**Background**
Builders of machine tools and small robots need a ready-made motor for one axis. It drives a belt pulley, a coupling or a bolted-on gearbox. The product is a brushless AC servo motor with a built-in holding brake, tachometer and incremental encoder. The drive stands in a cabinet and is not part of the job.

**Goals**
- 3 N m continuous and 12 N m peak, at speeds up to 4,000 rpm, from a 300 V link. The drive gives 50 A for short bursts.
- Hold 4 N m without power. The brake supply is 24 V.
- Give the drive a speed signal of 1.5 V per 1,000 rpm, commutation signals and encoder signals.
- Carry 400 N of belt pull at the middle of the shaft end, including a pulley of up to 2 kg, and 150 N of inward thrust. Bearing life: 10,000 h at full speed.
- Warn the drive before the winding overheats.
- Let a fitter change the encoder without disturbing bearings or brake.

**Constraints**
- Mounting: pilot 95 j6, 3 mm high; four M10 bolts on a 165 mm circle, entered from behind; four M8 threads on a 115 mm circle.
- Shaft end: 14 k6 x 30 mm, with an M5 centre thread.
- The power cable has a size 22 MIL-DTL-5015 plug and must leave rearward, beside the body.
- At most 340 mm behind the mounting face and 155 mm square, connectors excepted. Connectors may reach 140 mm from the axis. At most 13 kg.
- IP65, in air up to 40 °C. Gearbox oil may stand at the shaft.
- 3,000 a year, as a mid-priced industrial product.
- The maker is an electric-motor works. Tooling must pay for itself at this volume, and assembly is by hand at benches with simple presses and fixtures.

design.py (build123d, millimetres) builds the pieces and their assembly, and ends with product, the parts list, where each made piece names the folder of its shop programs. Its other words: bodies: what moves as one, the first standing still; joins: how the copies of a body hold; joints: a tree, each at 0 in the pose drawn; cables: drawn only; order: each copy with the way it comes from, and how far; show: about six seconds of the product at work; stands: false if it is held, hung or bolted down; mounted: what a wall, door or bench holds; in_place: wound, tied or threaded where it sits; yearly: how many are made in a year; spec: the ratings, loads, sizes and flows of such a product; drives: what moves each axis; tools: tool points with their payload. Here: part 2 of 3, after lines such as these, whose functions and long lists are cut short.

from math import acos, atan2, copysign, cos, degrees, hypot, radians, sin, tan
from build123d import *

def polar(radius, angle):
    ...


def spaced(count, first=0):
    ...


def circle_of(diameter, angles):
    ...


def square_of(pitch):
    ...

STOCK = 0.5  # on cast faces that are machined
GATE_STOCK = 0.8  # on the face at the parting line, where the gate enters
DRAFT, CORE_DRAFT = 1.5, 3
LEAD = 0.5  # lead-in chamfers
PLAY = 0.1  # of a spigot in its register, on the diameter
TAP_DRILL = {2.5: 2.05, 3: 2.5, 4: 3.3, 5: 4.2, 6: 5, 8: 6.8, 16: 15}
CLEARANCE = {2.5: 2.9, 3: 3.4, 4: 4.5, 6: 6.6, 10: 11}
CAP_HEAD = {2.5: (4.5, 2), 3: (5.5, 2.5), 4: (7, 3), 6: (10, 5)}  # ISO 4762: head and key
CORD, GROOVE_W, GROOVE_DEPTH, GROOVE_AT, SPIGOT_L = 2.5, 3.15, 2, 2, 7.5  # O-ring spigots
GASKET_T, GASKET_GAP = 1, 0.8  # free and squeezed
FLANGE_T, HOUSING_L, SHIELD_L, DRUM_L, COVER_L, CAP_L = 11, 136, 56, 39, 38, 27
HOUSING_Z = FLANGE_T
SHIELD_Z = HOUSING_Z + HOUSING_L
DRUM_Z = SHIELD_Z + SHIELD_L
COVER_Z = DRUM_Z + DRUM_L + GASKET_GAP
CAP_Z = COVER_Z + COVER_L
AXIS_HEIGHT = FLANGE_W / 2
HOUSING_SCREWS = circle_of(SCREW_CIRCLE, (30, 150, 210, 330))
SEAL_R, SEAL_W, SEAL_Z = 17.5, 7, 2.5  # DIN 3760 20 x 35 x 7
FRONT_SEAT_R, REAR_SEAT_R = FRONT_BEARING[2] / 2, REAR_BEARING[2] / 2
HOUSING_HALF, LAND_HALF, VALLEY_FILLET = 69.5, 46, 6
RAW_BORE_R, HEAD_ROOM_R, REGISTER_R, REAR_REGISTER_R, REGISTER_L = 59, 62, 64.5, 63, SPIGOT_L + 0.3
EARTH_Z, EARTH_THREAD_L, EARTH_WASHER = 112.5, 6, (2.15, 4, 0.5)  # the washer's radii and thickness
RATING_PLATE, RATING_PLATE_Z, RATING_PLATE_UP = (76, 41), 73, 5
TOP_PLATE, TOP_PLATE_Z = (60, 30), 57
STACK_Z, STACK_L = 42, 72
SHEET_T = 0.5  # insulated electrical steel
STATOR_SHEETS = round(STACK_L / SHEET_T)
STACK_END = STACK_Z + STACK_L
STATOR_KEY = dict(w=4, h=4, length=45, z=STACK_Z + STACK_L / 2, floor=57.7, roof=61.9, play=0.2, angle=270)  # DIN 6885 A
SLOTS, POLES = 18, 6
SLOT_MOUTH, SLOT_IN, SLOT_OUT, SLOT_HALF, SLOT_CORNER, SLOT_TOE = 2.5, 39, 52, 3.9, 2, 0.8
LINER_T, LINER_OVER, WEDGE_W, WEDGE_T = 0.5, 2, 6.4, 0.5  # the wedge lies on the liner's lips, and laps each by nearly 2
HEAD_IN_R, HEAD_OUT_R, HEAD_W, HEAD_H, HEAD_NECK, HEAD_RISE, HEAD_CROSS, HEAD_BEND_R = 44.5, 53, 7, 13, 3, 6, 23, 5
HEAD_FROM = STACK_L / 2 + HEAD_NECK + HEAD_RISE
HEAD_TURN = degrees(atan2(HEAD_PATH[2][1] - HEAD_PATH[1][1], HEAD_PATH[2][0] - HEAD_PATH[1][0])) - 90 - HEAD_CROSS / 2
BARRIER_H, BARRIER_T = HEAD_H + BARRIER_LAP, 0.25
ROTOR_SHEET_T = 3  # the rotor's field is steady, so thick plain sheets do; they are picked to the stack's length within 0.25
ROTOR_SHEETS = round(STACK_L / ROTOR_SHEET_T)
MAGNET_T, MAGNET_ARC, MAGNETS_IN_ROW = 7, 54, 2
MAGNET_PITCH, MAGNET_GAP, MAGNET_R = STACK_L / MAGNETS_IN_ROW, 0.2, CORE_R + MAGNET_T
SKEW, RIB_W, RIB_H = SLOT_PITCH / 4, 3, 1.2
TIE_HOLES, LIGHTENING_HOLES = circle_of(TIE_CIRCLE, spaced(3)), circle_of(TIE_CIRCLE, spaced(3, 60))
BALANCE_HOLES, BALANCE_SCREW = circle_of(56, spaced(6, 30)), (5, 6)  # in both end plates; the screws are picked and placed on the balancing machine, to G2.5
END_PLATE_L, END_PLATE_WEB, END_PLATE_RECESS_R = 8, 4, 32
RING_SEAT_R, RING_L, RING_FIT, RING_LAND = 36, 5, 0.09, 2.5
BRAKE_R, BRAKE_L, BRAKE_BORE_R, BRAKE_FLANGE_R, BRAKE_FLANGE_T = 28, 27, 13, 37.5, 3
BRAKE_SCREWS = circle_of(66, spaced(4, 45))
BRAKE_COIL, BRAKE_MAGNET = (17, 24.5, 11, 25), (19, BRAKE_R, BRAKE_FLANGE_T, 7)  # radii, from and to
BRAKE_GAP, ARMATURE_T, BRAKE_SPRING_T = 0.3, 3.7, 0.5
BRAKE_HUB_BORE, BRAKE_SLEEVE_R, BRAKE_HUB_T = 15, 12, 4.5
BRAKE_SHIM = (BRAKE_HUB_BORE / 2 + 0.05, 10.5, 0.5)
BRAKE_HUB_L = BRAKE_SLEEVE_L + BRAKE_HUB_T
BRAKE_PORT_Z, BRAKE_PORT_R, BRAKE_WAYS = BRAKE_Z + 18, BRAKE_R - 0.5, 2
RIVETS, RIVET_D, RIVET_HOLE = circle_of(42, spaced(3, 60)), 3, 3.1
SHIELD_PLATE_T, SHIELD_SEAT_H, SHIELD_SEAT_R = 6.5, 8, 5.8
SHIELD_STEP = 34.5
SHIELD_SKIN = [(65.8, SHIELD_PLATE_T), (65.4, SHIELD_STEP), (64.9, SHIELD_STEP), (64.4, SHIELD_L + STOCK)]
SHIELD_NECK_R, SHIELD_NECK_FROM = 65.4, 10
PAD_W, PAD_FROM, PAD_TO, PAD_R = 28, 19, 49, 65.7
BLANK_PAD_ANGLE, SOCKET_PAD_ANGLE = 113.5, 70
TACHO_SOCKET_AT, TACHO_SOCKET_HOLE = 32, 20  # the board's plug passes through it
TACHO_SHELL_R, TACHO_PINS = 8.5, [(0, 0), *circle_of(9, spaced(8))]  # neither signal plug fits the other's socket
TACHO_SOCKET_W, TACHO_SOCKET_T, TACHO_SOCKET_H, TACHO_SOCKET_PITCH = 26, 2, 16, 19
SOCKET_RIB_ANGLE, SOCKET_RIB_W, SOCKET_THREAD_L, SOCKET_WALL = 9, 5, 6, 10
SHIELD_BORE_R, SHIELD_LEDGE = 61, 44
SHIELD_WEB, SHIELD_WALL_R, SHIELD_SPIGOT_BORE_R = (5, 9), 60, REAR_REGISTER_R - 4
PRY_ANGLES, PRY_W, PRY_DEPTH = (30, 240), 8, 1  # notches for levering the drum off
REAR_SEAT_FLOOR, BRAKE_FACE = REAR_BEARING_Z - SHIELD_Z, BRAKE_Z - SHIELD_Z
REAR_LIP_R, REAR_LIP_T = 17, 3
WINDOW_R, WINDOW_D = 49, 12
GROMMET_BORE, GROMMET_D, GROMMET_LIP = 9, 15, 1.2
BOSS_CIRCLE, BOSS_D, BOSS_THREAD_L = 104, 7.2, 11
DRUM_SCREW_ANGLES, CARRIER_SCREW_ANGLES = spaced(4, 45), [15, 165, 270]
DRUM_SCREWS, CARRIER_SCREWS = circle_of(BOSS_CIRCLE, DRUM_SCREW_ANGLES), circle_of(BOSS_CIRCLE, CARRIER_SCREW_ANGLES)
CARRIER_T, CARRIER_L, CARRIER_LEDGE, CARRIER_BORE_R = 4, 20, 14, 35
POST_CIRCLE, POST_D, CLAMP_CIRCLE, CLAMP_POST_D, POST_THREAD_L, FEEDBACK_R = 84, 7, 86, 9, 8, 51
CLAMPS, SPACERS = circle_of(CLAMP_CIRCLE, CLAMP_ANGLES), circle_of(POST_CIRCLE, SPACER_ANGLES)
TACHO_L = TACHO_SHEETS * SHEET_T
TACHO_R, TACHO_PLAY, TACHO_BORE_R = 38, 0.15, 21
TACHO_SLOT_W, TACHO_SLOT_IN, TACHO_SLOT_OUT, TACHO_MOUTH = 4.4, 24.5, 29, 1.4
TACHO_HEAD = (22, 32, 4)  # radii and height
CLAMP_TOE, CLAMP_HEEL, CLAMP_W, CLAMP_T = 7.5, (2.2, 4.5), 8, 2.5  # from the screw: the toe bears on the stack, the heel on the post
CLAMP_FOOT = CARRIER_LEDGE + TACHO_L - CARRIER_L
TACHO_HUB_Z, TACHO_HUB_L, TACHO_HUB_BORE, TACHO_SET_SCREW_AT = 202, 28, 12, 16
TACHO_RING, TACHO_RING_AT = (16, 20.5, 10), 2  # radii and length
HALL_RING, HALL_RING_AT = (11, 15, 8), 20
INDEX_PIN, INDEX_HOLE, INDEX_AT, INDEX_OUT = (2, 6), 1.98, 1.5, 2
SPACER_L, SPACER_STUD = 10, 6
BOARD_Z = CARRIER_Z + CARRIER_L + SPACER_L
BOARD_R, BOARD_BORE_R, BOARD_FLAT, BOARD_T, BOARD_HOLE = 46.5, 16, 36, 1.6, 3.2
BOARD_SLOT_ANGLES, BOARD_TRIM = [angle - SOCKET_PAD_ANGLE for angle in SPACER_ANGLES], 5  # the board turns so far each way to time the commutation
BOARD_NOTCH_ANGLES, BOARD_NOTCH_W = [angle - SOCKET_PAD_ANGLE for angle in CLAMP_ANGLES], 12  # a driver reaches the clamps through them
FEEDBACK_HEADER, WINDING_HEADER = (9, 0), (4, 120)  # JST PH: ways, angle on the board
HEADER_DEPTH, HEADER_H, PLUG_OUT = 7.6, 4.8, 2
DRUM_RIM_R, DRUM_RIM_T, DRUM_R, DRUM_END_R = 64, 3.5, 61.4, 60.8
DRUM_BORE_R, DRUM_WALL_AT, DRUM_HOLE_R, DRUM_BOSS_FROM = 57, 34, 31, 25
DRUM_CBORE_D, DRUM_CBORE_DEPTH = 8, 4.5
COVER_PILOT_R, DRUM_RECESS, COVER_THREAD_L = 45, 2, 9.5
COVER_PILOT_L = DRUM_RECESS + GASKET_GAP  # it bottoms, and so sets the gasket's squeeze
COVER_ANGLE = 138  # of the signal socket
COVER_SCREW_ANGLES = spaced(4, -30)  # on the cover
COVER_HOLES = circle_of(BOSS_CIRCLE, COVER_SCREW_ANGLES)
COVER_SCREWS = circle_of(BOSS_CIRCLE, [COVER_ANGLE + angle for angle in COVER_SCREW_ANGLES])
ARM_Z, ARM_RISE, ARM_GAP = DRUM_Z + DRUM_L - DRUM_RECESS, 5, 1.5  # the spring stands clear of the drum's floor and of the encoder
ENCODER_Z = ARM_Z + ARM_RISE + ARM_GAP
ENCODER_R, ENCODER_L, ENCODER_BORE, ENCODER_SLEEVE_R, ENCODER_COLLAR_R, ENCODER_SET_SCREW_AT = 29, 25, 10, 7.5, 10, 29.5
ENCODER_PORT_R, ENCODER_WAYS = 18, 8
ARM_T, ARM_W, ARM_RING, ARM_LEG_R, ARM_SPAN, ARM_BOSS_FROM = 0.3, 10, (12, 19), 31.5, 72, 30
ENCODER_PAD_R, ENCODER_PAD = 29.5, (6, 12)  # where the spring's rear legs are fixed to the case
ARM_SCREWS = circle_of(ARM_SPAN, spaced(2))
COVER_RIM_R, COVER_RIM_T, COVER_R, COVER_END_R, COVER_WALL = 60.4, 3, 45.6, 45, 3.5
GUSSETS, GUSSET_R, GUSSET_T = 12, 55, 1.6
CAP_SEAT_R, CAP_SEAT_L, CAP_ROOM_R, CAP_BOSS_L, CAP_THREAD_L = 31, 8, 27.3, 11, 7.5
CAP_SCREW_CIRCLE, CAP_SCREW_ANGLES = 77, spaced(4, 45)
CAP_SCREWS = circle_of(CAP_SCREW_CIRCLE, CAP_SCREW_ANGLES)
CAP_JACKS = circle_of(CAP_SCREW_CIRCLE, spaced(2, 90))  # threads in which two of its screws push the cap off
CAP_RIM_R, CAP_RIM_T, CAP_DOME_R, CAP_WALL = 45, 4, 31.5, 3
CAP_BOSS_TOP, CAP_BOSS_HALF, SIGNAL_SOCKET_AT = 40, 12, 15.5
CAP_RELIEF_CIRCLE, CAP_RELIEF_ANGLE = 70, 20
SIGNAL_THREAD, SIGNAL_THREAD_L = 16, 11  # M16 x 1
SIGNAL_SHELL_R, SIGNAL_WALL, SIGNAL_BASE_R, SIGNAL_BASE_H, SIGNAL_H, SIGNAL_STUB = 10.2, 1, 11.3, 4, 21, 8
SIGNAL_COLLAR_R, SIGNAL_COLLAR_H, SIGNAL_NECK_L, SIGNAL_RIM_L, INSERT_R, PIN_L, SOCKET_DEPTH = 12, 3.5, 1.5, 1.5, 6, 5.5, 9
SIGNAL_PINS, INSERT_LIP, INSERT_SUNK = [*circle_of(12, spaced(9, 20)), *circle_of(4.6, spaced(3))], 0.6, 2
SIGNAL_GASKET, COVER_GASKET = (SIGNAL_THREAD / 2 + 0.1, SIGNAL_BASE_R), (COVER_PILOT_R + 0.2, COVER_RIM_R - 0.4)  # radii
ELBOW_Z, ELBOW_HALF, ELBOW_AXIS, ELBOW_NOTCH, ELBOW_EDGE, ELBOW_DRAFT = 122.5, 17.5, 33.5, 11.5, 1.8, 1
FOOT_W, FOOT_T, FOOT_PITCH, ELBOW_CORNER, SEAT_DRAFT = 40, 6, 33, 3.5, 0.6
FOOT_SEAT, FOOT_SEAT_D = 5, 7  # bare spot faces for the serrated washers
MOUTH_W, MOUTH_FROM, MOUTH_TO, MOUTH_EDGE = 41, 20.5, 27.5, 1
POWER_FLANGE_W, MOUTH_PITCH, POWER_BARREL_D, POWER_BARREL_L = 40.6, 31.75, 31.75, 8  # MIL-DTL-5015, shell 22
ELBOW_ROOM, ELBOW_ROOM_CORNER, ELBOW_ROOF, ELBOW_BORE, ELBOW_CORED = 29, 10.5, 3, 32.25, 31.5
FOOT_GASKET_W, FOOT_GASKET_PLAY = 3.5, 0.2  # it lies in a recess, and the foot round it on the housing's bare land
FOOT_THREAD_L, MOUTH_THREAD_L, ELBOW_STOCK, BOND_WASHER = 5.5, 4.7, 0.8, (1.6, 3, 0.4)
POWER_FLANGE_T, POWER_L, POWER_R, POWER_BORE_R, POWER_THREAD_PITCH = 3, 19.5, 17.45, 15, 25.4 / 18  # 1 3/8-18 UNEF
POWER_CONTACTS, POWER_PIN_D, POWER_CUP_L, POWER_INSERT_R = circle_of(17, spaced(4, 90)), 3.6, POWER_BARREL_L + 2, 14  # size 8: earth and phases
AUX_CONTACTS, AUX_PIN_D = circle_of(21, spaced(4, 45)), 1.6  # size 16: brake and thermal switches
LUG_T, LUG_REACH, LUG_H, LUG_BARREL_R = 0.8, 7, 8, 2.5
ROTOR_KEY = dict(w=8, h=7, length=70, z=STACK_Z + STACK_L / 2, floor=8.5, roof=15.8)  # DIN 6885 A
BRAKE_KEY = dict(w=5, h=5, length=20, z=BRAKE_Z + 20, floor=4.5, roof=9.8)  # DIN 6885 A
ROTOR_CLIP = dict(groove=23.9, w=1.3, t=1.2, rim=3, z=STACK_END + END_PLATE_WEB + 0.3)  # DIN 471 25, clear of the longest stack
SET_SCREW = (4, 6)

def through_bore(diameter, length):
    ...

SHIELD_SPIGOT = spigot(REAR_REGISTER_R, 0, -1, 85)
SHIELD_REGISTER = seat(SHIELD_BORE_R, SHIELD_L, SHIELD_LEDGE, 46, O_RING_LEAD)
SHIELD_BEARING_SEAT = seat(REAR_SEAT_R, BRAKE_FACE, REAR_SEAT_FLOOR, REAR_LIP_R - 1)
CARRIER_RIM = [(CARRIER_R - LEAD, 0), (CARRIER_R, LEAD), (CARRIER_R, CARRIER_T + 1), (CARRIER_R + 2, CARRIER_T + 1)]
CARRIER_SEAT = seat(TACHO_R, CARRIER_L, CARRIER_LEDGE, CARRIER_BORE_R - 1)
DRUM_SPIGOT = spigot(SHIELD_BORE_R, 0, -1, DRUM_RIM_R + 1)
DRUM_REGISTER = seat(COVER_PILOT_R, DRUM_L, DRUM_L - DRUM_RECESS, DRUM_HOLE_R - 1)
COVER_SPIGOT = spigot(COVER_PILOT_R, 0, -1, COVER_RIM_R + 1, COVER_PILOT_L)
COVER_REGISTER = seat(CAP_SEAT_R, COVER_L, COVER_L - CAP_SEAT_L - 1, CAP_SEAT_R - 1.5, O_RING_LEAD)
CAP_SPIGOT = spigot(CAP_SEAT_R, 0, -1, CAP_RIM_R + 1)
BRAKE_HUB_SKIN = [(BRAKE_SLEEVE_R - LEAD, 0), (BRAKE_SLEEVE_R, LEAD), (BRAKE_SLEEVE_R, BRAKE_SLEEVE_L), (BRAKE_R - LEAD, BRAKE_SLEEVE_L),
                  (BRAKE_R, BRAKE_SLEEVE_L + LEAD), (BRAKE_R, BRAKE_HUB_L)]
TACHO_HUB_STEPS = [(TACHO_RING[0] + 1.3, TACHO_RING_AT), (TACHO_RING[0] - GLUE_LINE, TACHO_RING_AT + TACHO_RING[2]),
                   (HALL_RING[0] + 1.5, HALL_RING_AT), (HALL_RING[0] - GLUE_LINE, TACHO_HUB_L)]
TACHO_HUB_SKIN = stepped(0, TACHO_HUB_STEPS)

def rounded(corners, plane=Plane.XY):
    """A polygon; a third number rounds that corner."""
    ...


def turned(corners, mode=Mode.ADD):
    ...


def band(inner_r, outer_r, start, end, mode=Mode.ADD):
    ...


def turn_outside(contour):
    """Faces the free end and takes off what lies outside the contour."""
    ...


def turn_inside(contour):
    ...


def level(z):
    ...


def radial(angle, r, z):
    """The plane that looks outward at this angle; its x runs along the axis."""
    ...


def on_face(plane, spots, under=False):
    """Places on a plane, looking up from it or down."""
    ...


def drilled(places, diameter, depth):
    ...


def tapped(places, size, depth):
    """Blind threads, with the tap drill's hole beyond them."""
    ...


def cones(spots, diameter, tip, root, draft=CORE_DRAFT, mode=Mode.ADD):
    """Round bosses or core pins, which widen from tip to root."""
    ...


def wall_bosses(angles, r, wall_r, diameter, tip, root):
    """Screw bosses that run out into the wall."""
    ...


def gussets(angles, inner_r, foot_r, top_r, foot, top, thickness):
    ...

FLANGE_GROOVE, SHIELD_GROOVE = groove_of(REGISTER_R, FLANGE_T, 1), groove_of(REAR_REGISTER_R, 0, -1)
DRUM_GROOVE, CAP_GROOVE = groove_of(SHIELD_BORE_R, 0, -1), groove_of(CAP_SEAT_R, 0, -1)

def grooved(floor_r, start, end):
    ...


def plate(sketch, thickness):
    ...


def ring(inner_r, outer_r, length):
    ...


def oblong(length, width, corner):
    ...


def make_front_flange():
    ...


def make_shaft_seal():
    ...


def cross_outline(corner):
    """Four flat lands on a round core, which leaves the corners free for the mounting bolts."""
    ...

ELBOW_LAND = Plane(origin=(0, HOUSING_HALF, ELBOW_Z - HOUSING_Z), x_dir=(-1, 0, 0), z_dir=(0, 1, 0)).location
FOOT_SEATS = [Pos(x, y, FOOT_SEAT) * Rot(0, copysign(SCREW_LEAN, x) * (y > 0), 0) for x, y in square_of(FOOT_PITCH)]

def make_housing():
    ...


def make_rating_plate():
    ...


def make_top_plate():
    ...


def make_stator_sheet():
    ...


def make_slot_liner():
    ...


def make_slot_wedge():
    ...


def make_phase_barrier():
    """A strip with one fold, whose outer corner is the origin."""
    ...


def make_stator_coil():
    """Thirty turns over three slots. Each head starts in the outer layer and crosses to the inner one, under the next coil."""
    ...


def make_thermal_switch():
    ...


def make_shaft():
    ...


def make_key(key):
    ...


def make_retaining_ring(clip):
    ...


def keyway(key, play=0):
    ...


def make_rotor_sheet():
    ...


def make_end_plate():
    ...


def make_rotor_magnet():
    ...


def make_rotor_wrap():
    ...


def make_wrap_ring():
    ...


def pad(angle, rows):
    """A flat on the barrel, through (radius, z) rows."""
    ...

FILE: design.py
def shield_casting():
    (web_front, web_rear), nose, tip = SHIELD_WEB, REAR_SEAT_FLOOR - REAR_LIP_T, -SPIGOT_L - STOCK
    face, floor, hub_r = BRAKE_FACE + STOCK, REAR_SEAT_FLOOR + STOCK, REAR_SEAT_R + 4
    with BuildPart() as casting:
        extrude(level(-GATE_STOCK) * cross_outline(2), SHIELD_PLATE_T + GATE_STOCK, taper=DRAFT)
        cones(HOUSING_SCREWS, 2 * SHIELD_SEAT_R, SHIELD_SEAT_H, SHIELD_PLATE_T - 1)
        band(0, SHIELD_BORE_R + 1, -GATE_STOCK, SHIELD_SEAT_H, Mode.SUBTRACT)
        # Barrel
        turned([*SHIELD_SKIN, (SHIELD_BORE_R - 0.3, SHIELD_L + STOCK), (SHIELD_WALL_R, web_rear, 1.5), (BRAKE_FLANGE_R + 2, web_rear), (BRAKE_FLANGE_R + 1, face),
                (REAR_SEAT_R - 0.3, face), (REAR_SEAT_R - 0.9, floor), (REAR_LIP_R + 0.3, floor), (REAR_LIP_R, nose), (hub_r, nose, 1.5), (hub_r + 0.5, web_front, 1.5),
                (SHIELD_SPIGOT_BORE_R - 0.6, web_front, 1.5), (SHIELD_SPIGOT_BORE_R, tip), (REAR_REGISTER_R + STOCK, tip), (REAR_REGISTER_R + 0.8, -GATE_STOCK)])
        pad(BLANK_PAD_ANGLE, [(PAD_R + 0.4, SHIELD_PLATE_T - 1), (PAD_R, SHIELD_STEP), (PAD_R - 0.9, PAD_TO)])
        pad(SOCKET_PAD_ANGLE, [(PAD_R + 1, SHIELD_PLATE_T - 1), (PAD_R + 0.3, PAD_TO)])
        # Bosses, ribs and the brake leads' window
        wall_bosses(DRUM_SCREW_ANGLES + CARRIER_SCREW_ANGLES, BOSS_CIRCLE / 2, SHIELD_BORE_R + 0.5, BOSS_D, SHIELD_LEDGE + STOCK, web_rear - 1)
        wall_bosses([SOCKET_PAD_ANGLE + way * SOCKET_RIB_ANGLE for way in (1, -1)], SHIELD_WALL_R, SHIELD_BORE_R + 0.5, SOCKET_RIB_W, SHIELD_LEDGE + STOCK, web_rear - 1)
        cones(BRAKE_SCREWS, BOSS_D, 0, web_front + 1)
        gussets(spaced(6), hub_r - 1, SHIELD_SPIGOT_BORE_R - 3, hub_r + 2, web_front + 1, nose + 2, 3)
        cones([(0, WINDOW_R)], WINDOW_D, web_front, web_rear, 5, Mode.SUBTRACT)
    return casting.part


SOCKET_PAD = radial(SOCKET_PAD_ANGLE, PAD_R, TACHO_SOCKET_AT)


def make_rear_shield():
    with BuildPart() as shield:
        add(shield_casting())
        turn_outside(SHIELD_SPIGOT)
        grooved(*SHIELD_GROOVE)
        band(SHIELD_NECK_R, HOUSING_HALF, SHIELD_NECK_FROM, PAD_FROM, Mode.SUBTRACT)
        split(bisect_by=level(SHIELD_L), keep=Keep.BOTTOM)
        turn_inside(SHIELD_REGISTER)
        band(0, BRAKE_FLANGE_R + 3, BRAKE_FACE, BRAKE_FACE + 1, Mode.SUBTRACT)
        turn_inside(SHIELD_BEARING_SEAT)
        extrude(SOCKET_PAD * oblong(PAD_W + 12, PAD_W + 6, 1), 2, mode=Mode.SUBTRACT)
        drilled([SOCKET_PAD], TACHO_SOCKET_HOLE, SOCKET_WALL)
        tapped(on_face(SOCKET_PAD, square_of(TACHO_SOCKET_PITCH)), 2.5, SOCKET_THREAD_L)
        drilled(on_face(level(SHIELD_SEAT_H), HOUSING_SCREWS), CLEARANCE[6], SHIELD_SEAT_H)
        drilled(on_face(level(BRAKE_FACE), BRAKE_SCREWS), 4, BRAKE_FACE)
        tapped(on_face(level(SHIELD_LEDGE), DRUM_SCREWS + CARRIER_SCREWS), 4, BOSS_THREAD_L)
        with Locations(*[Rot(0, 0, angle) * Pos(SHIELD_BORE_R, 0, SHIELD_L) for angle in PRY_ANGLES]):
            Box(10, PRY_W, 2 * PRY_DEPTH, mode=Mode.SUBTRACT)
    return shield.part


def make_grommet():
    bore_r, neck_r, rim_r, top = GROMMET_BORE / 2, WINDOW_D / 2, GROMMET_D / 2, CARRIER_T + GROMMET_LIP
    with BuildPart() as grommet:
        turned([(bore_r, -GROMMET_LIP, 1), (rim_r, -GROMMET_LIP, 1), (rim_r, 0), (neck_r, 0), (neck_r, CARRIER_T), (rim_r, CARRIER_T), (rim_r, top, 1), (bore_r, top, 1)])
    return grommet.part


# ---------------------------------------------------------------- brake
def make_brake_body():
    """The flange and inner pole."""
    with BuildPart() as body:
        turned([(REAR_LIP_R, 0), (BRAKE_FLANGE_R, 0), (BRAKE_FLANGE_R, BRAKE_FLANGE_T), (BRAKE_COIL[0], BRAKE_FLANGE_T), (BRAKE_COIL[0], BRAKE_L),
                (BRAKE_BORE_R, BRAKE_L), (BRAKE_BORE_R, 1), (REAR_LIP_R - 1, 1)])
        drilled(on_face(level(BRAKE_FLANGE_T), BRAKE_SCREWS), CLEARANCE[4], BRAKE_FLANGE_T)
    return body.part


def make_brake_pole():
    with BuildPart() as pole:
        band(BRAKE_MAGNET[0], BRAKE_R, BRAKE_MAGNET[3], BRAKE_L)
        band(*BRAKE_COIL[:3], BRAKE_L, Mode.SUBTRACT)
        split(bisect_by=radial(90, BRAKE_PORT_R, 0), keep=Keep.BOTTOM)
    return pole.part


def make_brake_magnet():
    with BuildPart() as magnet:
        band(*BRAKE_MAGNET)
    return magnet.part


def make_brake_coil():
    with BuildPart() as coil:
        band(*BRAKE_COIL)
    return coil.part


def make_brake_armature():
    with BuildPart() as armature:
        band(BRAKE_BORE_R, BRAKE_R, 0, ARMATURE_T)
        drilled(on_face(level(ARMATURE_T), RIVETS), 2 * RIVET_D + 1, ARMATURE_T)
    return armature.part


def make_brake_spring():
    with BuildPart() as spring:
        band(BRAKE_BORE_R + 3, BRAKE_R - 2, 0, BRAKE_SPRING_T)
        drilled(on_face(level(BRAKE_SPRING_T), RIVETS), RIVET_HOLE, BRAKE_SPRING_T)
    return spring.part


def make_brake_hub():
    with BuildPart() as hub:
        turned([*BRAKE_HUB_SKIN, *through_bore(BRAKE_HUB_BORE, BRAKE_HUB_L)[::-1]])
        extrude(rounded(keyway(BRAKE_KEY)), BRAKE_HUB_L, mode=Mode.SUBTRACT)
        drilled(on_face(level(BRAKE_HUB_L), RIVETS), RIVET_HOLE, BRAKE_HUB_T)
    return hub.part


def make_rivet():
    r, grip = RIVET_D / 2, BRAKE_HUB_T + BRAKE_SPRING_T
    with BuildPart() as rivet:
        turned([(0, 1.8), (2.6, 1.8, 1.5), (2.6, 0), (r, 0), (r, -grip), (2.6, -grip), (2.6, -grip - 1.8, 1.5), (0, -grip - 1.8)])
    return rivet.part


# ---------------------------------------------------------------- tachometer
def notch(r, angle, width):
    """A round-ended slot from r outward."""
    with BuildSketch() as slot:
        SlotCenterPoint(polar(r + width, angle), polar(r, angle), width)
    return slot.sketch


def carrier_casting():
    top, ledge = CARRIER_L + STOCK, CARRIER_LEDGE + STOCK
    with BuildPart() as casting:
        turned([(SHIELD_BORE_R + 0.7, -GATE_STOCK), (SHIELD_BORE_R + STOCK, CARRIER_T), (TACHO_R + 3.5, CARRIER_T, 1.5), (TACHO_R + 3, top), (TACHO_R - 0.3, top),
                (TACHO_R - 0.7, ledge), (CARRIER_BORE_R, ledge), (CARRIER_BORE_R + 1.5, -GATE_STOCK)])
        cones(SPACERS, POST_D, top, CARRIER_T - 1, DRAFT)
        cones(CLAMPS, CLAMP_POST_D, top, CARRIER_T - 1, DRAFT)
        # An open notch: the carrier goes on and off with the feedback lead in place
        extrude(level(CARRIER_T) * notch(FEEDBACK_R, SOCKET_PAD_ANGLE, WINDOW_D), -CARRIER_T - GATE_STOCK, taper=5, mode=Mode.SUBTRACT)
    return casting.part


def make_tacho_carrier():
    with BuildPart() as carrier:
        add(carrier_casting())
        turn_outside(CARRIER_RIM)
        split(bisect_by=level(CARRIER_L), keep=Keep.BOTTOM)
        turn_inside(CARRIER_SEAT)
        drilled(on_face(level(CARRIER_T), DRUM_SCREWS + CARRIER_SCREWS), CLEARANCE[4], CARRIER_T)
        tapped(on_face(level(CARRIER_L), CLAMPS + SPACERS), 3, POST_THREAD_L)
    return carrier.part


def tacho_slots(width):
    with BuildSketch() as slots:
        with PolarLocations((TACHO_SLOT_IN + TACHO_SLOT_OUT) / 2, SLOTS):
            SlotCenterToCenter(TACHO_SLOT_OUT - TACHO_SLOT_IN, width)
    return slots.sketch


def make_tacho_sheet():
    with BuildPart() as sheet:
        with BuildSketch():
            Circle(TACHO_R - TACHO_PLAY / 2)
            Circle(TACHO_BORE_R, mode=Mode.SUBTRACT)
            add(tacho_slots(TACHO_SLOT_W), mode=Mode.SUBTRACT)
            with PolarLocations(TACHO_BORE_R + 1, SLOTS):
                Rectangle(4, TACHO_MOUTH, mode=Mode.SUBTRACT)
        extrude(amount=SHEET_T)
    return sheet.part


def make_tacho_winding():
    inner_r, outer_r, height = TACHO_HEAD
    with BuildPart() as winding:
        extrude(tacho_slots(TACHO_SLOT_W - 0.4), TACHO_L)
        for root, top in ((0, -height), (TACHO_L, TACHO_L + height)):
            turned([(inner_r, root), (outer_r, root), (outer_r, top, 2), (inner_r, top, 2)])
    return winding.part


INDEX_PINS = [(size[0] + INDEX_OUT, z + INDEX_AT) for size, z in ((TACHO_RING, TACHO_RING_AT), (HALL_RING, HALL_RING_AT))]  # each pin's tip: radius and z


def make_tacho_hub():
    neck_r = TACHO_HUB_STEPS[2][0]
    with BuildPart() as hub:
        turned([*TACHO_HUB_SKIN, *through_bore(TACHO_HUB_BORE, TACHO_HUB_L)[::-1]])
        drilled([radial(0, neck_r, TACHO_SET_SCREW_AT)], SET_SCREW[0], neck_r)
        for r, z in INDEX_PINS:
            drilled([radial(0, r, z)], INDEX_HOLE, r)
    return hub.part


def make_ring_magnet(inner_r, outer_r, length):
    with BuildPart() as magnet:
        band(inner_r, outer_r, 0, length)
        Box(inner_r + INDEX_OUT + 0.3, INDEX_PIN[0] + PLAY, 2 * INDEX_AT, align=(Align.MIN, Align.CENTER, Align.MIN), mode=Mode.SUBTRACT)
    return magnet.part


def make_index_pin():
    with BuildPart() as pin:
        band(0, INDEX_PIN[0] / 2, 0, INDEX_PIN[1])
        chamfer(pin.edges().filter_by(GeomType.CIRCLE), 0.2)
    return pin.part


def make_tacho_clamp():
    """A lever between its toe and its heel, which bear whatever the stack's height."""
    inner, outer = CLAMP_HEEL
    side = [(-CLAMP_TOE, 0), (inner, 0), (inner, -CLAMP_FOOT), (outer, -CLAMP_FOOT), (outer, CLAMP_T, 1), (-CLAMP_TOE, CLAMP_T, 1)]
    with BuildPart() as clamp:
        extrude(rounded(side, Plane.XZ), CLAMP_W / 2, both=True)
        drilled([level(CLAMP_T)], CLEARANCE[3], CLAMP_T)
    return clamp.part


def make_board_spacer():
    with BuildPart() as spacer:
        with BuildSketch():
            RegularPolygon(5.5 / 2, 6, major_radius=False)
        extrude(amount=SPACER_L)
        band(0, 1.5, -SPACER_STUD, 0)
        drilled([level(SPACER_L)], 3, SPACER_STUD + 1)
    return spacer.part


def board_outline():
    with BuildSketch() as outline:
        Circle(BOARD_R)
        with Locations(*[Rot(0, 0, angle) * Pos(BOARD_FLAT + 10, 0) for _, angle in (FEEDBACK_HEADER, WINDING_HEADER)]):
            Rectangle(20, 2 * BOARD_R, mode=Mode.SUBTRACT)
        Circle(BOARD_BORE_R, mode=Mode.SUBTRACT)
        add([notch(CLAMP_CIRCLE / 2, angle, BOARD_NOTCH_W) for angle in BOARD_NOTCH_ANGLES], mode=Mode.SUBTRACT)
        for angle in BOARD_SLOT_ANGLES:
            SlotArc(Edge.make_three_point_arc(*circle_of(POST_CIRCLE, (angle - BOARD_TRIM, angle, angle + BOARD_TRIM))), BOARD_HOLE, mode=Mode.SUBTRACT)
    return outline.sketch


def make_hall_board():
    return plate(board_outline(), BOARD_T)


def make_hall_sensor():
    return plate(rounded([(-0.75, -1.3), (0, -2), (0.75, -2), (0.75, 2), (0, 2), (-0.75, 1.3)]), 4.5)


def make_header(ways):
    """A side-entry header with a keyway; its mouth is at x = 0."""
    with BuildPart() as header:
        Box(HEADER_DEPTH, 2 * ways + 1.9, HEADER_H, align=(Align.MAX, Align.CENTER, Align.MIN))
        add(make_plug(ways), mode=Mode.SUBTRACT)
    return header.part


def make_plug(ways):
    with BuildPart() as plug:
        with Locations((PLUG_OUT, 0, 0.6)):
            Box(6.8, 2 * ways + 0.6, HEADER_H - 1.2, align=(Align.MAX, Align.CENTER, Align.MIN))
            Box(6.8, 2 * ways - 2.5, HEADER_H - 0.6, align=(Align.MAX, Align.CENTER, Align.MIN))
    return plug.part


# ---------------------------------------------------------------- drum, encoder, cover and cap
def drum_casting():
    end, floor, tip = DRUM_L + STOCK, DRUM_L - DRUM_RECESS + STOCK, -SPIGOT_L - STOCK
    with BuildPart() as casting:
        turned([(DRUM_RIM_R + 0.2, -GATE_STOCK), (DRUM_RIM_R, DRUM_RIM_T, 0.8), (DRUM_R, DRUM_RIM_T, 1), (DRUM_END_R, end), (COVER_PILOT_R - 0.4, end),
                (COVER_PILOT_R - 0.7, floor), (DRUM_HOLE_R + 0.4, floor), (DRUM_HOLE_R, DRUM_WALL_AT), (DRUM_BORE_R - 0.6, DRUM_WALL_AT, 1.5),
                (DRUM_BORE_R + 0.3, tip), (SHIELD_BORE_R + STOCK, tip), (SHIELD_BORE_R + 0.8, -GATE_STOCK)])
        # Bosses
        wall_bosses([COVER_ANGLE + angle for angle in COVER_SCREW_ANGLES], BOSS_CIRCLE / 2, DRUM_BORE_R + 1, BOSS_D, DRUM_BOSS_FROM, DRUM_WALL_AT + 1)
        wall_bosses(DRUM_SCREW_ANGLES, BOSS_CIRCLE / 2, DRUM_BORE_R + 1, DRUM_CBORE_D + 4, ARM_BOSS_FROM, DRUM_WALL_AT + 1)
        cones(DRUM_SCREWS, DRUM_CBORE_D - 1.2, end - DRUM_CBORE_DEPTH, end, mode=Mode.SUBTRACT)
        cones(ARM_SCREWS, BOSS_D, ARM_BOSS_FROM, DRUM_WALL_AT + 1)
    return casting.part


def make_tacho_drum():
    with BuildPart() as drum:
        add(drum_casting())
        turn_outside(DRUM_SPIGOT)
        grooved(*DRUM_GROOVE)
        split(bisect_by=level(DRUM_L), keep=Keep.BOTTOM)
        turn_inside(DRUM_REGISTER)
        drilled(on_face(level(DRUM_L), DRUM_SCREWS), CLEARANCE[4], DRUM_L - DRUM_BOSS_FROM)
        drilled(on_face(level(DRUM_L), DRUM_SCREWS), DRUM_CBORE_D, DRUM_CBORE_DEPTH)
        tapped(on_face(level(DRUM_L), COVER_SCREWS), 4, COVER_THREAD_L)
        drilled(on_face(level(DRUM_L), ARM_SCREWS), 3, DRUM_L - DRUM_BOSS_FROM)
    return drum.part


def make_encoder():
    bore_r, (start, end) = ENCODER_SLEEVE_R + 0.05, ENCODER_PAD
    with BuildPart() as case:
        turned([(bore_r, 0), (ENCODER_R - 0.7, 0), (ENCODER_R - 0.7, start), (ENCODER_R, start), (ENCODER_R, end), (ENCODER_R - 0.7, end), (ENCODER_R - 0.7, ENCODER_L, 2), (bore_r, ENCODER_L)])
        with Locations(*[radial(angle, ENCODER_PAD_R, (start + end) / 2) for angle in spaced(2, 90)]):
            Box(end - start, ARM_W, 2, align=(Align.CENTER, Align.CENTER, Align.MAX))
    return case.part


def make_encoder_sleeve():
    bore_r, collar, end = ENCODER_BORE / 2, ENCODER_L + 0.5, ENCODER_SET_SCREW_AT + 4
    with BuildPart() as sleeve:
        turned([(bore_r + LEAD, -1), (ENCODER_SLEEVE_R, -1), (ENCODER_SLEEVE_R, collar), (ENCODER_COLLAR_R, collar), (ENCODER_COLLAR_R, end), (bore_r, end), (bore_r, LEAD - 1)])
        drilled([radial(0, ENCODER_COLLAR_R, ENCODER_SET_SCREW_AT)], 4, ENCODER_COLLAR_R)
    return sleeve.part


def make_torque_arm():
    """A spring cross. Two legs stand on the drum and two hold the encoder: each pair gives sideways one way, and the cross along the shaft."""
    t, low, toe, top = ARM_T, ARM_RISE - ARM_T, ARM_SPAN / 2 + 4, ARM_RISE + ARM_GAP + ENCODER_PAD[1]
    inner, bend = ARM_RING[1] - 2, 2 * ARM_T
    to_drum = [(inner, low), (ARM_LEG_R - t, low, bend), (ARM_LEG_R - t, 0, bend + t), (toe, 0), (toe, t), (ARM_LEG_R, t, bend), (ARM_LEG_R, ARM_RISE, bend + t), (inner, ARM_RISE)]
    to_case = [(inner, low), (ENCODER_PAD_R + t, low, bend + t), (ENCODER_PAD_R + t, top), (ENCODER_PAD_R, top), (ENCODER_PAD_R, ARM_RISE, bend), (inner, ARM_RISE)]
    with BuildPart() as arm:
        band(*ARM_RING, low, ARM_RISE)
        for side, first in ((to_drum, 0), (to_case, 90)):
            leg = extrude(rounded(side, Plane.XZ), ARM_W / 2, both=True, mode=Mode.PRIVATE)
            with PolarLocations(0, 2, first):
                add(leg)
        drilled(on_face(level(t), ARM_SCREWS), CLEARANCE[3], t)
    return arm.part

def cover_casting():
    end, tip, bore_r = COVER_L + STOCK, -COVER_PILOT_L - STOCK, COVER_END_R - COVER_WALL
    roof, collar = COVER_L - COVER_WALL, COVER_L - CAP_SEAT_L
    with BuildPart() as casting:
        turned([(COVER_RIM_R + 0.2, -GATE_STOCK), (COVER_RIM_R, COVER_RIM_T - LEAD), (COVER_RIM_R - LEAD, COVER_RIM_T), (COVER_R, COVER_RIM_T, 1.5), (COVER_END_R, end), (CAP_SEAT_R - 0.3, end),
                (CAP_SEAT_R - 0.8, collar), (CAP_SEAT_R + 3, collar), (CAP_SEAT_R + 3.3, roof, 1), (bore_r, roof, 1.5), (bore_r + 0.9, tip),
                (COVER_PILOT_R + STOCK, tip), (COVER_PILOT_R + 0.7, -GATE_STOCK)])
        gussets(spaced(GUSSETS, 180 / GUSSETS), COVER_END_R - 1, GUSSET_R, COVER_END_R + 0.3, COVER_RIM_T - 1, COVER_L - 1, GUSSET_T)
        # Bosses for the cap's screws
        wall_bosses(CAP_SCREW_ANGLES, CAP_SCREW_CIRCLE / 2 - 2, bore_r + 1.5, BOSS_D, COVER_L - CAP_BOSS_L, roof + 1)
    return casting.part


def make_encoder_cover():
    with BuildPart() as cover:
        add(cover_casting())
        turn_outside(COVER_SPIGOT)
        split(bisect_by=level(COVER_L), keep=Keep.BOTTOM)
        turn_inside(COVER_REGISTER)
        drilled(on_face(level(COVER_RIM_T), COVER_HOLES), CLEARANCE[4], COVER_RIM_T)
        tapped(on_face(level(COVER_L), CAP_SCREWS), 3, CAP_THREAD_L)
    return cover.part


def cap_core():
    """The slide's pin, which cores the socket's hole."""
    with BuildPart() as pin:
        with BuildSketch(radial(0, CAP_BOSS_TOP + 2, SIGNAL_SOCKET_AT)):
            Circle(TAP_DRILL[SIGNAL_THREAD] / 2 - 0.3)
        extrude(amount=-20, taper=CORE_DRAFT)
    return pin.part


def cap_room():
    tip, roof = -SPIGOT_L - STOCK, CAP_L - CAP_WALL
    with BuildPart() as room:
        turned([(0, tip), (CAP_ROOM_R, tip), (CAP_ROOM_R - 0.9, roof, 0.8), (0, roof)])
    return room.part


def cap_relief():
    # Cores the socket's boss out from the joint face
    with BuildPart() as relief:
        cones(circle_of(CAP_RELIEF_CIRCLE, (-CAP_RELIEF_ANGLE, CAP_RELIEF_ANGLE)), 3.2, CAP_L - 5, -GATE_STOCK, 2.5)
        cones(circle_of(CAP_RELIEF_CIRCLE, (0,)), 4.6, CAP_RIM_T + 1, -GATE_STOCK)
    return relief.part


def cap_casting():
    top, tip = CAP_BOSS_TOP + 0.9, -SPIGOT_L - STOCK
    with BuildPart() as casting:
        with BuildSketch(level(CAP_RIM_T - 1)):
            with BuildLine():
                touch = degrees(atan2(CAP_BOSS_HALF, top) + acos(CAP_DOME_R / hypot(top, CAP_BOSS_HALF)))
                Polyline(polar(CAP_DOME_R, -touch), (top, -CAP_BOSS_HALF), (top, CAP_BOSS_HALF), polar(CAP_DOME_R, touch))
                ThreePointArc(polar(CAP_DOME_R, touch), (-CAP_DOME_R, 0), polar(CAP_DOME_R, -touch))
            make_face()
        extrude(amount=CAP_L - CAP_RIM_T + 1, taper=DRAFT)
        fillet(casting.edges().group_by(Axis.Z)[-1].sort_by(Axis.X)[:-1], 1)
        turned([(CAP_RIM_R + 0.2, -GATE_STOCK), (CAP_RIM_R, CAP_RIM_T, 1), (0, CAP_RIM_T), (0, tip), (CAP_SEAT_R + STOCK, tip), (CAP_SEAT_R + 0.8, -GATE_STOCK)])
        add([cap_room(), cap_core(), cap_relief()], mode=Mode.SUBTRACT)
    return casting.part


CAP_PAD = radial(0, CAP_BOSS_TOP, SIGNAL_SOCKET_AT)


def make_end_cap():
    with BuildPart() as cap:
        add(cap_casting())
        turn_outside(CAP_SPIGOT)
        grooved(*CAP_GROOVE)
        with Locations((CAP_BOSS_TOP, 0, CAP_RIM_T)):
            Box(3, 4 * CAP_BOSS_HALF, CAP_L, align=(Align.MIN, Align.CENTER, Align.MIN), mode=Mode.SUBTRACT)
        drilled([CAP_PAD], SIGNAL_THREAD, SIGNAL_THREAD_L)
        drilled([CAP_PAD], TAP_DRILL[SIGNAL_THREAD], CAP_BOSS_TOP / 2)
        drilled(on_face(level(CAP_RIM_T), CAP_SCREWS), CLEARANCE[3], CAP_RIM_T)
        drilled(on_face(level(CAP_RIM_T), CAP_JACKS), 3, CAP_RIM_T)
    return cap.part


# ---------------------------------------------------------------- power elbow: Z up from its foot, Y to the rear, parted at x = 0
def elbow_flange(width, pitch, thickness, blend=0):
    """A square flange whose edges and back lean away from the parting; it has this thickness at its screws."""
    half, lean = width / 2, tan(radians(SEAT_DRAFT))
    edge = half - half * tan(radians(ELBOW_DRAFT))
    with BuildPart() as flange:
        extrude(rounded([(0, -half), (half, -edge, ELBOW_CORNER), (half, edge, ELBOW_CORNER), (0, half)]), thickness + 1)
        split(bisect_by=Plane(origin=(pitch / 2, 0, thickness), z_dir=(lean, 0, 1)), keep=Keep.BOTTOM)
        if blend:
            fillet([edge for edge in flange.faces().sort_by(Axis.Z)[-1].edges() if edge.center().X > 0.1], blend)
        mirror(about=Plane.YZ)
    return flange.part


def mouth_plane(y):
    return Plane(origin=(0, y, ELBOW_AXIS), x_dir=(-1, 0, 0), z_dir=(0, 1, 0))


def elbow_cores():
    """The rooms that the two slides form: up from the foot, and in from the socket."""
    with BuildPart() as upright:
        extrude(level(-ELBOW_STOCK) * oblong(ELBOW_ROOM, ELBOW_ROOM, ELBOW_ROOM_CORNER), ELBOW_AXIS + ELBOW_HALF - ELBOW_ROOF + ELBOW_STOCK, taper=DRAFT)
    with BuildPart() as lying:
        with BuildSketch(mouth_plane(MOUTH_TO + STOCK)):
            Circle(ELBOW_CORED / 2)
        extrude(amount=-MOUTH_TO, taper=5.5)
    return upright.part, lying.part


def elbow_casting():
    lean, half, notch = tan(radians(ELBOW_DRAFT)), ELBOW_HALF, ELBOW_NOTCH
    front = [(0, -half), (notch, notch * lean - half, 2), (notch, -notch - 0.1, 3.5), (half, -notch, 2)]
    rear = [(x, -y, *radius) for x, y, *radius in front[::-1]]
    with BuildPart() as casting:
        # Half of the hood, the fluted column and the round throat
        extrude(rounded([*front, (half, MOUTH_FROM + 1), (0, MOUTH_FROM + 1)], level(ELBOW_AXIS)), half + 1)
        split(bisect_by=Plane(origin=(0, 0, ELBOW_AXIS + half + 0.5), z_dir=(lean, 0, 1)), keep=Keep.BOTTOM)
        roof = casting.faces().sort_by(Axis.Z)[-1]
        fillet([edge for edge in roof.edges() if edge.center().X > 0.1 and edge.center().Y < MOUTH_FROM], ELBOW_EDGE)
        extrude(rounded([*front, *rear], level(1)), ELBOW_AXIS - 1)
        throat = rounded([(0, 0), (half, 0), (half, MOUTH_FROM + 1), (0, MOUTH_FROM + 1)], level(ELBOW_AXIS))
        revolve(throat, Axis((0, 0, ELBOW_AXIS), (0, 1, 0)), 90)
        mirror(about=Plane.YZ)
        add(level(-ELBOW_STOCK) * elbow_flange(FOOT_W, FOOT_PITCH, FOOT_T + ELBOW_STOCK))
        add(mouth_plane(MOUTH_TO + STOCK).reverse() * elbow_flange(MOUTH_W, MOUTH_PITCH, MOUTH_TO + STOCK - MOUTH_FROM, MOUTH_EDGE))
        add(elbow_cores(), mode=Mode.SUBTRACT)
    return casting.part


def round_the_room(margin):
    """Side, side and corner radius of the elbow's room, grown by this margin."""
    return ELBOW_ROOM + 2 * margin, ELBOW_ROOM + 2 * margin, ELBOW_ROOM_CORNER + margin


def make_power_elbow():
    with BuildPart() as elbow:
        add(elbow_casting())
        split(bisect_by=Plane.XY)
        split(bisect_by=mouth_plane(MOUTH_TO), keep=Keep.BOTTOM)
        extrude(oblong(*round_the_room(FOOT_GASKET_W + FOOT_GASKET_PLAY)), GASKET_GAP, mode=Mode.SUBTRACT)
        drilled([place * Pos(0, 0, FOOT_T) for place in FOOT_SEATS], FOOT_SEAT_D, FOOT_T)
        drilled(FOOT_SEATS, CLEARANCE[3], FOOT_T)
        drilled([mouth_plane(MOUTH_TO)], ELBOW_BORE, POWER_BARREL_L)
        tapped(on_face(mouth_plane(MOUTH_TO), square_of(MOUTH_PITCH)), 3, MOUTH_THREAD_L)
    return elbow.part


# ---------------------------------------------------------------- sockets
def square_flange(width, corner, pitch, hole, bore):
    with BuildSketch() as flange:
        RectangleRounded(width, width, corner)
        Circle(bore / 2, mode=Mode.SUBTRACT)
        with Locations(*square_of(pitch)):
            Circle(hole / 2, mode=Mode.SUBTRACT)
    return flange.sketch


def make_power_socket_flange():
    return plate(square_flange(POWER_FLANGE_W, ELBOW_CORNER, MOUTH_PITCH, CLEARANCE[3], 2 * POWER_BORE_R), POWER_FLANGE_T)


def make_power_socket():
    root_r, pitch = POWER_R - 0.8, POWER_THREAD_PITCH
    crests = [POWER_L - (k + 0.6) * pitch for k in range(10)][::-1]
    thread = [corner for z in crests for corner in ((root_r, z - 0.4 * pitch), (POWER_R, z - 0.07 * pitch), (POWER_R, z + 0.07 * pitch), (root_r, z + 0.4 * pitch))]
    with BuildPart() as shell:
        turned([(POWER_INSERT_R, -POWER_BARREL_L), (POWER_BARREL_D / 2, -POWER_BARREL_L, LEAD), (POWER_BARREL_D / 2, 0), (POWER_BORE_R, 0),
                (POWER_BORE_R, POWER_FLANGE_T), (root_r, POWER_FLANGE_T), *thread, (root_r, POWER_L), (POWER_BORE_R, POWER_L), (POWER_BORE_R, 6), (POWER_INSERT_R, 6)])
        with Locations((0, POWER_BORE_R, 11)):  # key
            Box(2, 2, 12)
    return shell.part


def make_power_contacts():
    with BuildPart() as insert:
        band(0, POWER_INSERT_R, -POWER_BARREL_L, 6)
        with BuildSketch(level(-POWER_CUP_L)):
            with Locations(*POWER_CONTACTS):
                Circle(POWER_PIN_D / 2)
            with Locations(*AUX_CONTACTS):
                Circle(AUX_PIN_D / 2)
        extrude(amount=POWER_CUP_L + POWER_L - 2)
    return insert.part


def make_signal_socket_base():
    with BuildPart() as base:
        turned([(INSERT_R, -SIGNAL_STUB), (SIGNAL_THREAD / 2, -SIGNAL_STUB), (SIGNAL_THREAD / 2, 0), (SIGNAL_BASE_R, 0), (SIGNAL_BASE_R, SIGNAL_BASE_H, 0.5), (INSERT_R, SIGNAL_BASE_H)])
        band(0, INSERT_R + INSERT_LIP, -SIGNAL_STUB, INSERT_SUNK + 2 - SIGNAL_STUB, Mode.SUBTRACT)
    return base.part


def socket_shell(r, foot, top):
    """The sleeve round the pins: a neck, the band for the plug's nut, a rim, and the key's slot."""
    floor, bore_r, waist = top - SOCKET_DEPTH, r - SIGNAL_WALL, r - 0.4
    turned([(INSERT_R, foot), (waist, foot), (waist, foot + SIGNAL_NECK_L), (r, foot + SIGNAL_NECK_L + 0.4), (r, top - SIGNAL_RIM_L), (r - 0.3, top - SIGNAL_RIM_L),
            (r - 0.3, top, 0.3), (bore_r, top), (bore_r, floor), (INSERT_R, floor)])
    with Locations((r, 0, top)):
        Box(4, 2.5, 9, mode=Mode.SUBTRACT)


def make_signal_socket():
    collar = SIGNAL_BASE_H + SIGNAL_COLLAR_H
    with BuildPart() as shell:
        turned([(INSERT_R, SIGNAL_BASE_H), (SIGNAL_COLLAR_R, SIGNAL_BASE_H), (SIGNAL_COLLAR_R, collar, 1), (INSERT_R, collar)])
        socket_shell(SIGNAL_SHELL_R, collar, SIGNAL_H)
    return shell.part


def make_tacho_socket():
    with BuildPart() as shell:
        extrude(square_flange(TACHO_SOCKET_W, 3, TACHO_SOCKET_PITCH, CLEARANCE[2.5], 2 * INSERT_R), TACHO_SOCKET_T)
        socket_shell(TACHO_SHELL_R, TACHO_SOCKET_T, TACHO_SOCKET_H)
    return shell.part


def make_signal_contacts(pins, shell_r, rear, top):
    """Pins in their insert, which is flanged at both ends, for a shell of this radius and height."""
    floor, face_r, lip_r = top - SOCKET_DEPTH, shell_r - SIGNAL_WALL - 0.5, INSERT_R + INSERT_LIP
    with BuildPart() as insert:
        turned([(0, rear), (lip_r, rear), (lip_r, rear + 2), (INSERT_R, rear + 2), (INSERT_R, floor), (face_r, floor), (face_r, floor + 0.5), (0, floor + 0.5)])
        with BuildSketch(level(floor + 0.5)):
            with Locations(*pins):
                Circle(0.55)
        extrude(amount=PIN_L)
    return insert.part


def make_earth_lug():
    with BuildPart() as lug:
        with BuildSketch():
            Circle(EARTH_WASHER[1])
            with Locations((0, LUG_REACH / 2)):
                SlotCenterToCenter(LUG_REACH, 2 * LUG_BARREL_R + 0.6, rotation=90)
            Circle(EARTH_WASHER[0], mode=Mode.SUBTRACT)
        extrude(amount=LUG_T)
        with Locations((0, LUG_REACH, LUG_H / 2)):
            Cylinder(LUG_BARREL_R, LUG_H)
    return lug.part


# ---------------------------------------------------------------- gaskets and standard parts
def make_elbow_gasket():
    with BuildPart() as gasket:
        with BuildSketch():
            RectangleRounded(*round_the_room(FOOT_GASKET_W))
            RectangleRounded(*round_the_room(0), mode=Mode.SUBTRACT)
        extrude(amount=GASKET_T)
    return gasket.part


def make_power_gasket():
    return plate(square_flange(POWER_FLANGE_W, ELBOW_CORNER, MOUTH_PITCH, CLEARANCE[3], ELBOW_BORE), GASKET_T)


def make_tacho_gasket():
    return plate(square_flange(TACHO_SOCKET_W, 3, TACHO_SOCKET_PITCH, 3, TACHO_SOCKET_HOLE), GASKET_T)


def make_signal_gasket():
    return ring(*SIGNAL_GASKET, GASKET_T)


def make_cover_gasket():
    with BuildPart() as gasket:
        band(*COVER_GASKET, 0, GASKET_T)
        drilled(on_face(level(GASKET_T), COVER_HOLES), CLEARANCE[4], GASKET_T)
    return gasket.part


def make_o_ring(groove):
    """As it lies, stretched onto its groove."""
    with BuildPart() as o_ring:
        Torus(groove[0] + CORD / 2, CORD / 2)
    return o_ring.part


def hex_socket(key, top, depth):
    with BuildSketch(level(top)) as socket:
        RegularPolygon(key / 2, 6, major_radius=False)
    extrude(socket.sketch, -depth, mode=Mode.SUBTRACT)


def make_cap_screw(size, length):
    (head, key), r, edge = CAP_HEAD[size], size / 2, size / 10
    with BuildPart() as screw:
        turned([(0, -length), (r - edge, -length), (r, edge - length), (r, 0), (head / 2, 0), (head / 2, size - edge), (head / 2 - edge, size), (0, size)])
        hex_socket(key, size, 0.55 * size)
    return screw.part


def make_set_screw(size, length):
    r = size / 2
    with BuildPart() as screw:
        turned([(0, -length), (r - LEAD, -length), (r, LEAD - length), (r, 0), (0, 0)])
        hex_socket(r, 0, r)
    return screw.part


def make_tie_nut():
    with BuildPart() as nut:
        with BuildSketch():
            RegularPolygon(3.5, 6, major_radius=False)
            Circle(2, mode=Mode.SUBTRACT)
        extrude(amount=3.2)
    return nut.part


# ---------------------------------------------------------------- places in the product
MOTOR = Plane(origin=(0, 0, AXIS_HEIGHT), x_dir=(-1, 0, 0), z_dir=(0, 1, 0))
FLIP = Rot(180, 0, 0)
SQUEEZED, ON_GASKET = Pos(0, 0, (GASKET_GAP - GASKET_T) / 2), Pos(0, 0, GASKET_GAP)
STACK_MIDDLE = STACK_Z + STACK_L / 2
HEAD_END = STACK_MIDDLE + HEAD_FROM + HEAD_H
HEAD_CHORD = HEAD_OUT_R * cos(radians(HEAD_CROSS / 2))
COIL_ANGLES = spaced(SLOTS // 2)
FIRST_COILS = [4, 5, 6]  # of phases U, V and W: they carry the phase leads and the thermal switches
BARRIER_CORNER = Pos(HEAD_CHORD - HEAD_W / 2, HEAD_OUT_R * sin(radians(HEAD_CROSS / 2)) - HEAD_W / 2 * tan(radians(HEAD_TURN / 2))) * Rot(0, 0, 90)
MAGNET_PLACES = [(STACK_Z + row * MAGNET_PITCH, angle) for row, skew in enumerate((SKEW, -SKEW)) for angle in spaced(POLES, skew)]
SCREWS = {  # ISO 4762: size and length
    "Flange screw": (6, 20), "Shield screw": (6, 20), "Tie screw": (4, 85), "Brake screw": (4, 12), "Carrier screw": (4, 12), "Drum screw": (4, 55),
    "Cover screw": (4, 12), "Earth screw": (4, 6), "Clamp screw": (3, 10), "Board screw": (3, 6), "Arm screw": (3, 6), "Cap screw": (3, 10),
    "Retainer screw": (3, 8), "Elbow screw": (3, 10), "Power socket screw": (3, 8), "Tacho socket screw": (2.5, 8),
}


def at(z, angle=0):
    return MOTOR.location * Location((0, 0, z), (0, 0, angle))


def outward(angle, r, z):
    return MOTOR.location * radial(angle, r, z).location


def pattern(place, spots, z=0):
    return [place * Pos(x, y, z) for x, y in spots]


def in_groove(z, groove):
    return at(z + (groove[1] + groove[2]) / 2)


ELBOW = at(HOUSING_Z) * ELBOW_LAND
MOUTH = ELBOW * mouth_plane(MOUTH_TO).location
POWER_SEATS = pattern(MOUTH * ON_GASKET, square_of(MOUTH_PITCH), POWER_FLANGE_T)
ELBOW_SEATS, ON_WASHER = [ELBOW * place for place in FOOT_SEATS], Pos(0, 0, BOND_WASHER[2])
SWITCHES = [at(HEAD_END, COIL_ANGLES[k] + HEAD_CROSS / 2) * Pos(HEAD_CHORD, 0) for k in FIRST_COILS]
TACHO_PAD = at(SHIELD_Z) * SOCKET_PAD.location
SIGNAL_PAD = at(CAP_Z, COVER_ANGLE) * CAP_PAD.location
EARTH = outward(90, HOUSING_HALF + EARTH_WASHER[2], EARTH_Z) * Rot(0, 0, -15)
BRAKE_PORT = at(BRAKE_PORT_Z - HEADER_H / 2, 90) * Pos(BRAKE_PORT_R + HEADER_DEPTH, 0)
ENCODER_PORT = outward(COVER_ANGLE + 180, ENCODER_PORT_R - HEADER_H / 2, ENCODER_Z + ENCODER_L + HEADER_DEPTH)
BOARD_TOP = BOARD_Z + BOARD_T
FEEDBACK_PORT, WINDING_PORT = (at(BOARD_TOP, SOCKET_PAD_ANGLE + angle) * Pos(BOARD_FLAT, 0) for _, angle in (FEEDBACK_HEADER, WINDING_HEADER))

if __name__ == "__main__":
    screw = {name: make_cap_screw(*size) for name, size in SCREWS.items()}
    stator_sheet, rotor_sheet, tacho_sheet = make_stator_sheet(), make_rotor_sheet(), make_tacho_sheet()
    liner, wedge, barrier, stator_coil = make_slot_liner(), make_slot_wedge(), make_phase_barrier(), make_stator_coil()
    rotor_magnet, rotor_plate, wrap_ring = make_rotor_magnet(), make_end_plate(), make_wrap_ring()
    brake_rivet, brake_shim, tie_nut, index_pin = make_rivet(), ring(*BRAKE_SHIM), make_tie_nut(), make_index_pin()
    set_screw, balance_screw, bond_washer = make_set_screw(*SET_SCREW), make_set_screw(*BALANCE_SCREW), ring(*BOND_WASHER)
    tacho_clamp, board_spacer, hall_sensor, thermal_switch = make_tacho_clamp(), make_board_spacer(), make_hall_sensor(), make_thermal_switch()
    rotor_ends = (at(STACK_Z) * FLIP, at(STACK_END))
    assembly = Compound(children=[
        at(HOUSING_Z) * make_housing(),  # Housing-1
        at(0) * make_front_flange(),  # Front flange-1
        at(SHIELD_Z) * make_rear_shield(),  # Rear shield-1
        at(DRUM_Z) * make_tacho_drum(),  # Tacho drum-1
        at(COVER_Z, COVER_ANGLE) * make_encoder_cover(),  # Encoder cover-1
        at(CAP_Z, COVER_ANGLE) * make_end_cap(),  # End cap-1
        ELBOW * make_power_elbow(),  # Power elbow-1
        Pos(0, 0, RATING_PLATE_UP) * outward(180, HOUSING_HALF, RATING_PLATE_Z) * make_rating_plate(),  # Rating plate-1
        outward(90, HOUSING_HALF, TOP_PLATE_Z) * make_top_plate(),  # Top plate-1
        *[at(STACK_Z + k * SHEET_T) * stator_sheet for k in range(STATOR_SHEETS)],  # Stator lamination
        outward(STATOR_KEY["angle"], STATOR_KEY["floor"], STATOR_KEY["z"]) * make_key(STATOR_KEY),  # Stator key-1
        *[at(STACK_Z - LINER_OVER, angle) * liner for angle in spaced(SLOTS)],  # Slot liner
        *[outward(angle, SLOT_IN + LINER_T, STACK_MIDDLE) * wedge for angle in spaced(SLOTS)],  # Slot wedge
        *[at(STACK_MIDDLE, angle) * stator_coil for angle in COIL_ANGLES],  # Stator coil
        *[at(z, angle + HEAD_CROSS / 2) * BARRIER_CORNER * barrier for z in (2 * STACK_MIDDLE - HEAD_END, HEAD_END - BARRIER_H) for angle in COIL_ANGLES],  # Phase barrier
        *[place * thermal_switch for place in SWITCHES],  # Thermal switch
        at(0) * make_shaft(),  # Shaft-1
        outward(0, ROTOR_KEY["floor"], ROTOR_KEY["z"]) * make_key(ROTOR_KEY),  # Rotor key-1
        *[at(STACK_Z + k * ROTOR_SHEET_T) * rotor_sheet for k in range(ROTOR_SHEETS // 2)],  # Rotor lamination
        *[at(STACK_MIDDLE + (k + 1) * ROTOR_SHEET_T) * FLIP * rotor_sheet for k in range(ROTOR_SHEETS // 2)],  # Rotor lamination
        *[place * rotor_plate for place in rotor_ends],  # Rotor end plate
        *[place * FLIP * screw["Tie screw"] for place in pattern(at(STACK_Z - END_PLATE_WEB), TIE_HOLES)],  # Tie screw
        *[place * tie_nut for place in pattern(at(STACK_END + END_PLATE_WEB), TIE_HOLES)],  # Tie nut
        *[at(z + MAGNET_GAP / 2, angle - MAGNET_ARC / 2) * rotor_magnet for z, angle in MAGNET_PLACES],  # Rotor magnet
        at(STACK_Z) * make_rotor_wrap(),  # Rotor wrap-1
        *[place * Pos(0, 0, END_PLATE_L - RING_L) * wrap_ring for place in rotor_ends],  # Wrap ring
        *[place * balance_screw for place in pattern(at(STACK_END), (BALANCE_HOLES[0], BALANCE_HOLES[-1]), BALANCE_SCREW[1])],  # Balance screw
        at(ROTOR_CLIP["z"]) * make_retaining_ring(ROTOR_CLIP),  # Rotor circlip-1
        at(SEAL_Z) * make_shaft_seal(),  # Shaft seal-1
